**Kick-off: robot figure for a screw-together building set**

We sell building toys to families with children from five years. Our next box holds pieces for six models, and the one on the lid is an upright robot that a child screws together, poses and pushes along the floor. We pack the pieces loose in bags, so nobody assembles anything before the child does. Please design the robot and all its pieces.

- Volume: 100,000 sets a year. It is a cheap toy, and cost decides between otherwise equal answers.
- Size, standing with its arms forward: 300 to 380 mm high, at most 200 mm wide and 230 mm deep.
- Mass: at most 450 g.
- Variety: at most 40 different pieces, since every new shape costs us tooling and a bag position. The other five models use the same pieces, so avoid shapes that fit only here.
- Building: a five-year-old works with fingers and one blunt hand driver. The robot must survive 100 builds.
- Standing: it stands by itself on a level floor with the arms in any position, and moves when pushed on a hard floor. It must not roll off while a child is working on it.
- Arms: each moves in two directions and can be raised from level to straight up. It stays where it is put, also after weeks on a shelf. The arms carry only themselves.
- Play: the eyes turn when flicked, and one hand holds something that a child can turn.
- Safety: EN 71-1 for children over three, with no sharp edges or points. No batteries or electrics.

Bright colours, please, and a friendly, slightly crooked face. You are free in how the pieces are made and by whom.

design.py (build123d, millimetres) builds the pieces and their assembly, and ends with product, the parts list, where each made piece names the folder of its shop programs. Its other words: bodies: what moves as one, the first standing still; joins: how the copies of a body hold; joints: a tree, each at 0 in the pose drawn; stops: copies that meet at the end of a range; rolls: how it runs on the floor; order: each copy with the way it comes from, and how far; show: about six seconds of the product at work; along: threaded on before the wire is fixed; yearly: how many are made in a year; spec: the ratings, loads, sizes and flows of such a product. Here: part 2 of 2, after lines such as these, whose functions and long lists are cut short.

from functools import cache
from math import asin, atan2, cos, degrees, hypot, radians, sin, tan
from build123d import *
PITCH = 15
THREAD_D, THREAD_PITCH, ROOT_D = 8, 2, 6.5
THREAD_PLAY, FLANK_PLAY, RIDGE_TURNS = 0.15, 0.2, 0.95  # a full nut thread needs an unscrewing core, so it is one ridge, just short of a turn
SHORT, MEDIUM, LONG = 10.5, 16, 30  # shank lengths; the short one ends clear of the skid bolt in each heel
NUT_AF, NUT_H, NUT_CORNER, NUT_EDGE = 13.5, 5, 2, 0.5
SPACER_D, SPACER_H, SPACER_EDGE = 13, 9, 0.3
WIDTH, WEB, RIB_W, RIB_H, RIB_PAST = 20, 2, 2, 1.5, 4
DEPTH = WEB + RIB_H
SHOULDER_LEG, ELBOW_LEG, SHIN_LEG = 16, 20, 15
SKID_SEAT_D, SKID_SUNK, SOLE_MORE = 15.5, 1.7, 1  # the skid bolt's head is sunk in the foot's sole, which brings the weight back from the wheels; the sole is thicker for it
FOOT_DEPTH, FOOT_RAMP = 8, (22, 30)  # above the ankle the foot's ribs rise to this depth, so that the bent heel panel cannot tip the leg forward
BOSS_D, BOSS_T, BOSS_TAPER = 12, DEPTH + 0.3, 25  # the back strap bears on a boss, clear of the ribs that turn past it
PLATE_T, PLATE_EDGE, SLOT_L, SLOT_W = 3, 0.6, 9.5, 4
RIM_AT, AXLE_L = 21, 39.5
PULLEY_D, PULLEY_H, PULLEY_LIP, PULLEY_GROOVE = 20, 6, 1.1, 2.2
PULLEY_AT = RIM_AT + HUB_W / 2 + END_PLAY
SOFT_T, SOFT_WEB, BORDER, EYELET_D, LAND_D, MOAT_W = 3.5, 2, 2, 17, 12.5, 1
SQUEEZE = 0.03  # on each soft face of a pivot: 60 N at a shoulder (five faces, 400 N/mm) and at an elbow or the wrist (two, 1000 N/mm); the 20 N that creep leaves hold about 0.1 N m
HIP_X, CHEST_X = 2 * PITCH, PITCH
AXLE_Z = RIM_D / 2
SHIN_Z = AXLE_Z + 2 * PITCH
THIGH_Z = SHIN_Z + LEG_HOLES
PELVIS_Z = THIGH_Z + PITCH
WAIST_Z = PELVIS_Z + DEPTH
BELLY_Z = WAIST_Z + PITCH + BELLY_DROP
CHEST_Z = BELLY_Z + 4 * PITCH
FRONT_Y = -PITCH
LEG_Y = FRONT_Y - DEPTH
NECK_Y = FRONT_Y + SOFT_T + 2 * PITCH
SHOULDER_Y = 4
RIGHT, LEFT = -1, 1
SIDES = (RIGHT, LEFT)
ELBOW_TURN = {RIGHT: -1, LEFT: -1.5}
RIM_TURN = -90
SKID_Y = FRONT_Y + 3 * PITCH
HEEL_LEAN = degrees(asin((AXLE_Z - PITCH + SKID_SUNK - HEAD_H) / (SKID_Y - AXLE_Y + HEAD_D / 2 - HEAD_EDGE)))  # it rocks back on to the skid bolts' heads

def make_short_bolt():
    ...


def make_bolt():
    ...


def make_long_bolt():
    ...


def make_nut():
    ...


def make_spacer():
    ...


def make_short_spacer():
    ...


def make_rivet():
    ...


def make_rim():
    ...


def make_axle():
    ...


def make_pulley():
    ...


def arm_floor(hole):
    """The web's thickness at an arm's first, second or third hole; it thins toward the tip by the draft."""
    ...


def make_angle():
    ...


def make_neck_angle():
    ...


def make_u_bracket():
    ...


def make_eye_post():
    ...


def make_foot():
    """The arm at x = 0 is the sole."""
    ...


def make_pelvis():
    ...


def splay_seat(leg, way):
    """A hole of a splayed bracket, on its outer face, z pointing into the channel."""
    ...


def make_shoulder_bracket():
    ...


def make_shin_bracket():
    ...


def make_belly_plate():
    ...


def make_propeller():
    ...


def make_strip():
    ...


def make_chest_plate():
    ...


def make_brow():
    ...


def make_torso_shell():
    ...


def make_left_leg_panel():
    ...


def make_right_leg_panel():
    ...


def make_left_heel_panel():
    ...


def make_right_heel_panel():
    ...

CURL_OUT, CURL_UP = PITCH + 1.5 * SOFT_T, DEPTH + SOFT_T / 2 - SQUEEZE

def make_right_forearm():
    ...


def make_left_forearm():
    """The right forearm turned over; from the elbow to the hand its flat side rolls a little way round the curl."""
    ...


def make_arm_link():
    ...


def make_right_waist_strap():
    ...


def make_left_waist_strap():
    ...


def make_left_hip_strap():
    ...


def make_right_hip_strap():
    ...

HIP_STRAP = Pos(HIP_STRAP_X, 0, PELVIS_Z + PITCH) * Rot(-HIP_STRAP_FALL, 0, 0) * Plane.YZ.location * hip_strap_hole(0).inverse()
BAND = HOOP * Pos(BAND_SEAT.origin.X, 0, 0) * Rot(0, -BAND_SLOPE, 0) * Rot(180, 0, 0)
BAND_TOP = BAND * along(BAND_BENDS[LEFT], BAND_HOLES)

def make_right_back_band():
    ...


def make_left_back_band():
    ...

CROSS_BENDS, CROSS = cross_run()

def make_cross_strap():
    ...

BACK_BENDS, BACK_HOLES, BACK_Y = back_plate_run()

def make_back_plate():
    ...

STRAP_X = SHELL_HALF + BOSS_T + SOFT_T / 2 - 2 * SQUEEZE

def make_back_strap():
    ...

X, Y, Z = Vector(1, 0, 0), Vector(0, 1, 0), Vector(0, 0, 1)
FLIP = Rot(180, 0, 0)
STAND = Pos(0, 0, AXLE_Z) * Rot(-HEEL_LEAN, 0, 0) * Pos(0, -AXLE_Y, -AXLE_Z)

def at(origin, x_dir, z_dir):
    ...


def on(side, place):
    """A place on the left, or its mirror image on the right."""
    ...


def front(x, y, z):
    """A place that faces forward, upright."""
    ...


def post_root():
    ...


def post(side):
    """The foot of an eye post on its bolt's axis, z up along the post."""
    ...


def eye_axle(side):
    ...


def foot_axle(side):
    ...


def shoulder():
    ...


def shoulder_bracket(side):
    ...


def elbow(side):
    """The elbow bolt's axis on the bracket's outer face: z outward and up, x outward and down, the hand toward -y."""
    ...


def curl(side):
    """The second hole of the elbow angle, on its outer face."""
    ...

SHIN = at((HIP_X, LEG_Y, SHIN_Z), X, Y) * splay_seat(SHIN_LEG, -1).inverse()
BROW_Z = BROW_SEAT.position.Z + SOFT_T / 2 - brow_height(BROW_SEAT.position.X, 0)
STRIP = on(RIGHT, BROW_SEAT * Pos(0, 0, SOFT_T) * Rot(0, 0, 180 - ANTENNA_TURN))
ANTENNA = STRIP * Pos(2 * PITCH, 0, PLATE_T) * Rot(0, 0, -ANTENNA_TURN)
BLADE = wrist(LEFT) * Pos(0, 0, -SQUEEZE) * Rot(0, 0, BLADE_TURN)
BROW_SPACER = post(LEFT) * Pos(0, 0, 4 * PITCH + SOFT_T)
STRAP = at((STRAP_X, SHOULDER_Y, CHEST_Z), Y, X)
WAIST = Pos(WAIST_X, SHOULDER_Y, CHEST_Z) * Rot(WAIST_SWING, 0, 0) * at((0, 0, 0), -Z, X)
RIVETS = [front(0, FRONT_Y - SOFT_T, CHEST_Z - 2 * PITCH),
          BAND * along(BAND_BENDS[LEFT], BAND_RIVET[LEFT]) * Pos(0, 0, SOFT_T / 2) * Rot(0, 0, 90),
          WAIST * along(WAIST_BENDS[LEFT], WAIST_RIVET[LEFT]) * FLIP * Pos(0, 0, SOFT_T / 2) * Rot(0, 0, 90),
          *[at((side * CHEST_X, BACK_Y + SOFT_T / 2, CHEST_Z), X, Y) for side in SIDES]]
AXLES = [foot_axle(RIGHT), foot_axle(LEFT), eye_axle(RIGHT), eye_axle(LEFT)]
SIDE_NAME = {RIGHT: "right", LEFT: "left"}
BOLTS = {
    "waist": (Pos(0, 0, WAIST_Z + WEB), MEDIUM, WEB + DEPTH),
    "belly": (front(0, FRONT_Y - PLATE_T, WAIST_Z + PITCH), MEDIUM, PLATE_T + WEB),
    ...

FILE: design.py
for side in SIDES:
    for name, (seat, length, grip) in {
        "skid": (at((HIP_X, SKID_Y, AXLE_Z - PITCH + SKID_SUNK), X, -Z), MEDIUM, arm_floor(3) + SOLE_MORE - SKID_SUNK),
        "ankle": (front(HIP_X, LEG_Y, AXLE_Z), SHORT, DEPTH + WEB),
        "heel": (at((HIP_X, LEG_Y + 4 * PITCH + SOFT_T, AXLE_Z), X, Y), SHORT, SOFT_T + WEB),
        "calf": (Pos(HIP_X, 0, SHIN_Z + PITCH + WEB), SHORT, 2 * WEB),
        "heel top": (Pos(HIP_X, SKID_Y, SHIN_Z + PITCH + SOFT_T), MEDIUM, SOFT_T + arm_floor(3)),
        "shin": (front(HIP_X, LEG_Y - SOFT_T, SHIN_Z), MEDIUM, SOFT_T + DEPTH + WEB),
        "outer shin": (SHIN * splay_seat(SHIN_LEG, 1) * FLIP * Pos(0, 0, SOFT_T), MEDIUM, SOFT_T + WEB),
        "thigh": (front(HIP_X, LEG_Y - SOFT_T, THIGH_Z), MEDIUM, SOFT_T + DEPTH + WEB),
        "hip": (Pos(HIP_X, 0, PELVIS_Z + WEB), SHORT, 2 * WEB),
        "pelvis": (at((3 * PITCH, 0, PELVIS_Z + PITCH), Y, X), MEDIUM, DEPTH + SOFT_T - 2 * SQUEEZE),
        "belly": (front(CHEST_X, FRONT_Y - PLATE_T, BELLY_Z), MEDIUM, PLATE_T + SOFT_T),
        "chest": (post_root() * front(0, FRONT_Y - SOFT_T, 0), MEDIUM, 2 * SOFT_T + WEB),
        "neck": (post_root() * Pos(0, NECK_Y, PITCH + PULLEY_H + WEB), MEDIUM, 2 * WEB + PULLEY_H),
        "shoulder": (at((STRAP_X + SOFT_T / 2 - SQUEEZE, SHOULDER_Y, CHEST_Z), Y, X), LONG, BOSS_T + 3 * SOFT_T - 5 * SQUEEZE),
        "elbow": (elbow(side) * Pos(0, 0, DEPTH + SOFT_T - 2 * SQUEEZE), MEDIUM, SOFT_T + DEPTH + WEB - 2 * SQUEEZE),
        "curl": (curl(side) * Pos(0, 0, 2 * SOFT_T), MEDIUM, 2 * SOFT_T + WEB),
        "lower band": (BAND * Pos(0, 0, 1.5 * SOFT_T), MEDIUM, 2 * SOFT_T),
        "upper band": (BAND_TOP * Pos(0, 0, SOFT_T / 2), MEDIUM, 2 * SOFT_T),
    }.items():
        BOLTS[f"{SIDE_NAME[side]} {name}"] = (on(side, seat), length, grip)

NUTS = {name: seat * Pos(0, 0, -grip) for name, (seat, length, grip) in BOLTS.items()}
for side in SIDES:
    NUTS[f"{SIDE_NAME[side]} foot axle"] = foot_axle(side) * Pos(0, 0, -PULLEY_H - WEB)
    NUTS[f"{SIDE_NAME[side]} eye axle"] = eye_axle(side) * Pos(0, 0, -WEB)

# A second nut is jammed against each shoulder's nut and the propeller's, so that bolt and nuts turn as one and the squeeze stays as it was set
# The lock nut bears on one flank of the thread, and has pushed the first nut over on to the other
for name in [f"{SIDE_NAME[side]} shoulder" for side in SIDES] + ["left wrist"]:
    NUTS[f"{name} lock"] = NUTS[name] * Pos(0, 0, -NUT_H) * Rot(0, 0, -360 * NUT_H / THREAD_PITCH)
    NUTS[name] *= Rot(0, 0, -360 * FLANK_PLAY / THREAD_PITCH)


def seats(length):
    """The bolts of one length, each turned as far as it screws into its nut."""
    return [seat * Rot(0, 0, 360 * grip / THREAD_PITCH) for seat, shank, grip in BOLTS.values() if shank == length]


if __name__ == "__main__":
    angle, u_bracket, pulley, spacer, short_spacer = make_angle(), make_u_bracket(), make_pulley(), make_spacer(), make_short_spacer()
    short_bolt, medium_bolt, long_bolt, nut, rivet = make_short_bolt(), make_bolt(), make_long_bolt(), make_nut(), make_rivet()
    foot, neck_angle, shin_bracket, arm_bracket = make_foot(), make_neck_angle(), make_shin_bracket(), make_shoulder_bracket()
    arm_link, axle, rim, eye_post, red_strap = make_arm_link(), make_axle(), make_rim(), make_eye_post(), make_back_strap()
    leg = front(HIP_X, LEG_Y - SOFT_T / 2, SHIN_Z)
    heel = at((HIP_X, SKID_Y, SHIN_Z + PITCH + SOFT_T / 2), Y, Z)
    assembly = Compound(children=[
        STAND * Pos(-3 * PITCH, 0, PELVIS_Z) * make_pelvis(),  # Pelvis-1
        STAND * at((0, FRONT_Y, WAIST_Z), Y, Z) * angle,  # Angle-1
        *[STAND * on(s, elbow(s) * at((PITCH, 0, 0), -X, -Z)) * angle for s in SIDES],  # Angle
        *[STAND * on(s, at((HIP_X, FRONT_Y, AXLE_Z - PITCH), Z, Y)) * foot for s in SIDES],  # Foot
        *[STAND * on(s, at((HIP_X + PITCH, LEG_Y, AXLE_Z), Y, -X)) * u_bracket for s in SIDES],  # U bracket
        *[STAND * on(s, post(s) * at((0, -PITCH, 0), Z, Y)) * eye_post for s in SIDES],  # Eye post
        *[STAND * on(s, at((HIP_X, FRONT_Y, SHIN_Z + PITCH), Z, Y)) * u_bracket for s in SIDES],  # U bracket
        *[STAND * on(s, SHIN) * shin_bracket for s in SIDES],  # Shin bracket
        STAND * on(RIGHT, leg) * make_right_leg_panel(),  # Right leg panel-1
        STAND * leg * make_left_leg_panel(),  # Left leg panel-1
        STAND * on(RIGHT, heel) * make_right_heel_panel(),  # Right heel panel-1
        STAND * heel * make_left_heel_panel(),  # Left heel panel-1
        STAND * front(0, FRONT_Y, BELLY_Z) * make_belly_plate(),  # Belly plate-1
        STAND * front(0, FRONT_Y + SOFT_T / 2, CHEST_Z) * make_torso_shell(),  # Torso shell-1
        STAND * front(0, FRONT_Y - SOFT_T / 2, CHEST_Z) * make_chest_plate(),  # Chest plate-1
        *[STAND * place * rivet for place in RIVETS],  # Rivet
        *[STAND * on(s, post_root() * at((0, FRONT_Y + SOFT_T, PITCH), Y, -Z)) * neck_angle for s in SIDES],  # Neck angle
        STAND * Pos(0, NECK_Y, BROW_Z) * make_brow(),  # Brow-1
        STAND * STRIP * make_strip(),  # Strip-1
        *[STAND * on(s, shoulder_bracket(s)) * arm_bracket for s in SIDES],  # Shoulder bracket
        STAND * on(RIGHT, elbow(RIGHT) * Pos(0, 0, CURL_UP)) * make_right_forearm(),  # Right forearm-1
        STAND * elbow(LEFT) * Pos(0, 0, CURL_UP) * make_left_forearm(),  # Left forearm-1
        STAND * on(RIGHT, curl(RIGHT) * Pos(0, 0, SOFT_T / 2)) * FLIP * arm_link,  # Arm link-1
        STAND * curl(LEFT) * Pos(0, 0, SOFT_T / 2) * arm_link,  # Arm link-2
        STAND * BLADE * make_propeller(),  # Propeller-1
        *[STAND * on(s, STRAP) * red_strap for s in SIDES],  # Back strap
        STAND * at((0, BACK_Y, CHEST_Z), -Z, Y) * make_back_plate(),  # Back plate-1
        STAND * on(RIGHT, WAIST) * make_right_waist_strap(),  # Right waist strap-1
        STAND * WAIST * make_left_waist_strap(),  # Left waist strap-1
        STAND * on(RIGHT, BAND) * make_right_back_band(),  # Right back band-1
        STAND * BAND * make_left_back_band(),  # Left back band-1
        STAND * CROSS * FLIP * make_cross_strap(),  # Cross strap-1
        STAND * on(RIGHT, HIP_STRAP) * make_right_hip_strap(),  # Right hip strap-1
        STAND * HIP_STRAP * make_left_hip_strap(),  # Left hip strap-1
        *[STAND * place * axle for place in AXLES],  # Axle
        *[STAND * place * Pos(0, 0, RIM_AT) * Rot(0, 0, RIM_TURN) * rim for place in AXLES],  # Rim
        *[STAND * place * Pos(0, 0, PULLEY_AT) * Rot(0, 0, 90) * pulley for place in AXLES],  # Pulley
        *[STAND * foot_axle(s) * Pos(0, 0, -PULLEY_H) * pulley for s in SIDES],  # Pulley
        *[STAND * on(s, post(s)) * Pos(0, 0, -PULLEY_H) * pulley for s in SIDES],  # Pulley
        *[STAND * ANTENNA * Pos(0, 0, k * SPACER_H) * spacer for k in (0, 1)],  # Spacer
        *[STAND * front(s * HIP_X, FRONT_Y, THIGH_Z) * short_spacer for s in SIDES],  # Short spacer
        STAND * BLADE * Pos(0, 0, PLATE_T) * spacer,  # Spacer-3
        STAND * BROW_SPACER * short_spacer,  # Short spacer-3
        *[STAND * seat * short_bolt for seat in seats(SHORT)],  # Short bolt
        *[STAND * seat * medium_bolt for seat in seats(MEDIUM)],  # Bolt
        *[STAND * seat * long_bolt for seat in seats(LONG)],  # Long bolt
        *[STAND * seat * nut for seat in NUTS.values()],  # Nut
    ])


# ---------------------------------------------------------------- product

WHITE, GREY, RED, YELLOW, BLACK = "#f0f0f0 plastic", "#8e8e90 plastic", "#e0241b plastic", "#f7d200 plastic", "#1a1715 plastic"
BOLT_KIND = {SHORT: "Short bolt", MEDIUM: "Bolt", LONG: "Long bolt"}
COPY = {RIGHT: 1, LEFT: 2}
CLEAR = 70  # how far a piece is carried in


def piece(name, material, finish, **more):
    return name, {"folder": name.lower().replace(" ", "_"), "material": material, "finish": finish, **more}


def point(place):
    return [round(v, 3) for v in (STAND * place).position]


def leaned(way):
    return list(way.rotate(Axis.X, -HEEL_LEAN))


def axis(place):
    return Plane(place).z_dir


def bolt_copy(name):
    length = BOLTS[name][1]
    return f"{BOLT_KIND[length]}-{[n for n in BOLTS if BOLTS[n][1] == length].index(name) + 1}"


def nut_copy(name):
    return f"Nut-{list(NUTS).index(name) + 1}"


def put(copy, way, lift=None, *further):
    """A step of assembly: the copy comes in along way; with lift, it is lowered that much at the end, after any further legs."""
    if lift:
        return {"put": [copy], "path": [leaned(leg) for leg in (lift, *further, way * CLEAR)]}
    return {"put": [copy], "from": leaned(way.normalized()), "travel": CLEAR}


def screw(copy, seat, way=None, lift=None):
    """A bolt or axle is screwed in along the seat's axis."""
    return put(copy, way or axis(seat), lift) | {"lead": THREAD_PITCH, "at": point(seat)}


def fasten(name, way=None, lift=False):
    """The nut is offered up, along the bolt or from the side, and the bolt is screwed into it."""
    out = axis(BOLTS[name][0])
    return [put(nut_copy(name), way or -out, -out * RIB_H * 2 if lift else None), screw(bolt_copy(name), BOLTS[name][0])]


def leg_steps(side):
    """Heel and leg panel are laid on flat, and bent to their further bolts."""
    name, k, out = SIDE_NAME[side], COPY[side], X * side
    return [{"put": [f"Foot-{k}"]},
            *fasten(f"{name} skid", Y),
            put(f"U bracket-{k}", out), put(f"Pulley-{k + 4}", out), put(nut_copy(f"{name} foot axle"), -out), screw(f"Axle-{k}", foot_axle(side)),
            *fasten(f"{name} ankle", -out, lift=True),
            put(f"{name.title()} heel panel-1", Z - Y), put(f"U bracket-{k + 2}", Z), put(nut_copy(f"{name} calf"), -out, -Z * RIB_H * 2),
            screw(bolt_copy(f"{name} calf"), BOLTS[f"{name} calf"][0], Y, Z * (SHORT + RIB_H * 2)),
            *fasten(f"{name} heel top", -out, lift=True), *fasten(f"{name} heel", -out),
            put(f"Shin bracket-{k}", -Y), put(f"{name.title()} leg panel-1", -out),
            put(nut_copy(f"{name} shin"), -out, Y * FOOT_DEPTH - Z * RIB_H * 2), screw(bolt_copy(f"{name} shin"), BOLTS[f"{name} shin"][0]),
            *fasten(f"{name} outer shin", Z, lift=True),
            put(f"Short spacer-{k}", -out), *fasten(f"{name} thigh")]


def arm_steps(side):
    """The forearm is bolted up first, and the bracket slid into it."""
    name, k, place = SIDE_NAME[side], COPY[side], Plane(on(side, elbow(side)))
    hand = ([put("Propeller-1", axis(BLADE)), put("Spacer-3", axis(BLADE))] if side == LEFT else []) + fasten(f"{name} wrist")
    if side == LEFT:
        hand.append(screw(nut_copy("left wrist lock"), BOLTS["left wrist"][0], -axis(BLADE)))
    return [{"put": [f"{name.title()} forearm-1"]}, put(f"Arm link-{k}", -place.x_dir), put(f"Angle-{k + 1}", -place.x_dir), *fasten(f"{name} curl", -place.z_dir),
            put(f"Shoulder bracket-{k}", -place.x_dir), *fasten(f"{name} elbow", -place.x_dir), *hand]


def shoulder_steps(side):
    """The arm is slid in under the strap's end and the bolt pushed through; then one hand holds its head, and the other runs on both nuts."""
    name, inward = SIDE_NAME[side], -X * side
    seat, length, grip = BOLTS[f"{name} shoulder"]
    tip = length - grip + 0.5
    return [put(f"@{name} arm", -Y), put(bolt_copy(f"{name} shoulder"), -inward),
            screw(nut_copy(f"{name} shoulder"), seat, Z, inward * tip), screw(nut_copy(f"{name} shoulder lock"), seat, Z, inward * (tip - NUT_H))]


def band_steps(side):
    name = SIDE_NAME[side]
    return [{"put": [f"{name.title()} hip strap-1"]}, put(f"{name.title()} back band-1", -axis(on(side, BAND))), *fasten(f"{name} lower band")]


def post_steps(side):
    name, k, up = SIDE_NAME[side], COPY[side], axis(on(side, post(side)))
    behind = -axis(eye_axle(side))
    return [put(f"Pulley-{k + 6}", up), put(f"Eye post-{k}", up),
            put(nut_copy(f"{name} neck"), Z, Y * 2 * PITCH), screw(bolt_copy(f"{name} neck"), BOLTS[f"{name} neck"][0], behind, up * (MEDIUM + RIB_H * 2)),
            put(nut_copy(f"{name} eye axle"), behind), screw(f"Axle-{k + 2}", eye_axle(side))]


def each_side(steps):
    return [step for side in SIDES for step in steps(side, SIDE_NAME[side], COPY[side])]


ORDER = [
    *[{"group": f"{SIDE_NAME[s]} leg", "steps": leg_steps(s)} for s in SIDES],
    *[{"group": f"{SIDE_NAME[s]} arm", "steps": arm_steps(s)} for s in SIDES],
    *[{"group": f"{SIDE_NAME[s]} band", "steps": band_steps(s)} for s in SIDES],
    {"group": "waist", "steps": [{"put": ["Right waist strap-1"]}, put("Left waist strap-1", axis(RIVETS[2])), put("Rivet-3", Y, axis(RIVETS[2]) * MEDIUM)]},
    {"group": "back", "steps": [
        {"put": ["Cross strap-1"]},
        *each_side(lambda s, name, k: [put(f"@{name} band", X * s), *fasten(f"{name} upper band")]), put("Rivet-2", axis(RIVETS[1])),
        put("Back plate-1", Y), *fasten("back foot", Y),
        *each_side(lambda s, name, k: [put(f"Back strap-{k}", Y), put(f"Rivet-{k + 3}", Y)])]},  # each red strap passes the plate straight, and is bent in to it
    {"put": ["Pelvis-1"]},
    *each_side(lambda s, name, k: [put(f"@{name} leg", -Z), *fasten(f"{name} hip", Y)]),
    put("Angle-1", Z), *fasten("waist"), put("Belly plate-1", -Y), *fasten("belly"),
    put("@back", Y),
    *each_side(lambda s, name, k: fasten(f"{name} pelvis", -Y)),
    put("Torso shell-1", X), *fasten("right belly", Z), *fasten("left belly", Z),  # it is slid in flat behind the belly plate, and its flanks are bent back
    put("Chest plate-1", -Y), put("Rivet-1", -Y),
    put("@waist", Z),  # the riveted pair springs against the shell's flanks, and stays by itself
    *shoulder_steps(LEFT), *shoulder_steps(RIGHT),
    *each_side(lambda s, name, k: [put(f"Neck angle-{k}", Z), put(nut_copy(f"{name} chest"), Z, -axis(on(s, post_root())) * MEDIUM, Y * 3 * PITCH),
                                   screw(bolt_copy(f"{name} chest"), BOLTS[f"{name} chest"][0])]),
    *each_side(lambda s, name, k: post_steps(s)),
    put("Brow-1", X), put("Short spacer-3", Z), *fasten("left brow", -axis(eye_axle(LEFT))), put("Strip-1", Z), *fasten("right brow", -axis(eye_axle(RIGHT))),
    put("Spacer-1", Z), put("Spacer-2", Z), *fasten("antenna"),
    *[put(f"{part}-{k + 1}", axis(place)) for k, place in enumerate(AXLES) for part in ("Rim", "Pulley")],
]

# No joint has a stop of its own; each range ends where two pieces first meet, and a soft edge gives up to a millimetre there
# The red straps are riveted to the back plate, and that is bolted to the hoop on the pelvis, so an arm can push none of them round
# With its elbow turned out, a raised arm passes its eye
PAST_EYE = 10
SHOULDER_ENDS = {RIGHT: {-5.5: ["Arm link-1", "Cross strap-1"], 159: [nut_copy("right curl"), "Rim-3"]},
                 LEFT: {-5.5: ["Arm link-2", "Cross strap-1"], 230: ["Shoulder bracket-2", "Back strap-2"]}}
ELBOW_IN, ELBOW_OUT = -24, 45
ELBOW_ENDS = {side: {ELBOW_IN - ELBOW_TURN[side]: [f"{name.title()} forearm-1", f"Shoulder bracket-{COPY[side]}"],
                     ELBOW_OUT - ELBOW_TURN[side]: [bolt_copy(f"{name} curl"), f"{name.title()} back band-1"]} for side, name in SIDE_NAME.items()}

# The hips, calves, eye posts and waist straps hang on single bolts too; they are tightened and listed as fixed, though a hand can swivel them
BODIES, JOINTS, STOPS = {"torso": ["Pelvis-1"]}, [], []
for side in SIDES:
    name, k = SIDE_NAME[side], COPY[side]
    bolts = [f"{name} {where}" for where in ("elbow", "curl", "wrist")]
    BODIES |= {
        f"{name} upper arm": [f"Shoulder bracket-{k}"],
        f"{name} forearm": [f"{name.title()} forearm-1", f"Arm link-{k}", f"Angle-{k + 1}", *map(bolt_copy, bolts), *map(nut_copy, bolts)] + ["Spacer-3", nut_copy("left wrist lock")] * (side == LEFT),
        f"{name} wheel": [f"Rim-{k}"],
        f"{name} eye": [f"Rim-{k + 2}"],
    }
    JOINTS += [
        {"name": f"{name} shoulder", "type": "hinge", "on": "torso", "moves": f"{name} upper arm", "at": point(on(side, shoulder())), "axis": [-1, 0, 0],
         "range": list(SHOULDER_ENDS[side]), "after": {f"{name} elbow": PAST_EYE}, "holds_by": ["Torso shell-1", f"Shoulder bracket-{k}"]},
        {"name": f"{name} elbow", "type": "hinge", "on": f"{name} upper arm", "moves": f"{name} forearm", "at": point(on(side, elbow(side))),
         "axis": leaned(axis(on(side, elbow(side))) * side), "range": list(ELBOW_ENDS[side]), "holds_by": [f"{name.title()} forearm-1", f"Shoulder bracket-{k}"]},
        {"name": f"{name} wheel", "type": "hinge", "on": "torso", "moves": f"{name} wheel", "at": point(foot_axle(side) * Pos(0, 0, RIM_AT)), "axis": [1, 0, 0]},
        {"name": f"{name} eye", "type": "hinge", "on": "torso", "moves": f"{name} eye", "at": point(eye_axle(side) * Pos(0, 0, RIM_AT)), "axis": leaned(axis(eye_axle(side)))},
    ]
    for joint, ends in (("shoulder", SHOULDER_ENDS), ("elbow", ELBOW_ENDS)):
        STOPS += [{"joint": f"{name} {joint}", "at": end, "between": pair} for end, pair in ends[side].items()]
# The propeller is clamped between its spacer and the soft forearm: it is turned by hand, and 0.1 N m of friction holds it against 0.0005 N m of weight
BODIES["propeller"] = ["Propeller-1"]
JOINTS.append({"name": "propeller", "type": "hinge", "on": "left forearm", "moves": "propeller", "at": point(BLADE), "axis": leaned(axis(BLADE)),
               "holds_by": ["Propeller-1", "Left forearm-1"]})

product = {
    "name": "Screw-together toy building robot",
    "yearly": 100000,
    "pieces": dict([
        *[piece(name, "ABS", WHITE) for name in ("Pelvis", "Angle", "Foot", "U bracket", "Eye post", "Shin bracket", "Shoulder bracket", "Neck angle",
                                                 "Belly plate", "Strip", "Propeller", "Rim")],
        piece("Pulley", "acetal (POM)", WHITE),  # its tongues bend 4% at each click
        *[piece(name, "TPE", YELLOW) for name in ("Chest plate", "Arm link")],
        # These come flat, and take their curve as they are fitted
        *[piece(name, "TPE", RED, set=True) for name in ("Torso shell", "Right forearm", "Left forearm", "Right heel panel", "Left heel panel", "Back strap")],
        *[piece(name, "TPE", YELLOW, set=True) for name in ("Brow", "Right leg panel", "Left leg panel", "Right waist strap", "Left waist strap", "Right back band",
                                                            "Left back band", "Right hip strap", "Left hip strap", "Cross strap", "Back plate")],
        *[piece(name, "ABS", GREY) for name in (*BOLT_KIND.values(), "Nut", "Spacer", "Short spacer")],
        piece("Rivet", "PP", GREY),
        piece("Axle", "acetal (POM)", BLACK),
    ]),
    "bodies": BODIES,
    "joins": [["Rivet-1", "Torso shell-1", "snap"], ["Rivet-2", "Right back band-1", "snap"], ["Rivet-3", "Right waist strap-1", "snap"],
              *[[f"Rivet-{k + 3}", f"Back strap-{k}", "snap"] for k in COPY.values()],
              *[[f"Pulley-{k + 1}", f"Axle-{k + 1}", "snap"] for k in range(len(AXLES))]],
    "joints": JOINTS,
    "stops": STOPS,
    # It rolls on two rims and slides on the skid bolts' heads
    "rolls": {"along": [0, -1, 0], "wheels": [["right wheel", "Rim-1"], ["left wheel", "Rim-2"]]},
    "order": ORDER,
    "show": [
        {"move": {"roll": 150}, "seconds": 1.5},
        {"move": {"right shoulder": 70, "left shoulder": 35, "right eye": 180, "left eye": -180}, "seconds": 1.5},
        {"move": {"propeller": -360, "right elbow": PAST_EYE, "left elbow": PAST_EYE}, "seconds": 1.5},
        {"move": {"right shoulder": 120, "left shoulder": 160, "right eye": 360, "left eye": -360}, "seconds": 1.5},
        {"move": {"right shoulder": 0, "left shoulder": 0}, "seconds": 1.5},
        {"move": {"right elbow": 40, "left elbow": 40}, "seconds": 1},
        {"move": {"right elbow": 0, "left elbow": 0}, "seconds": 1},
    ],
    "spec": {"grams": 350},
}
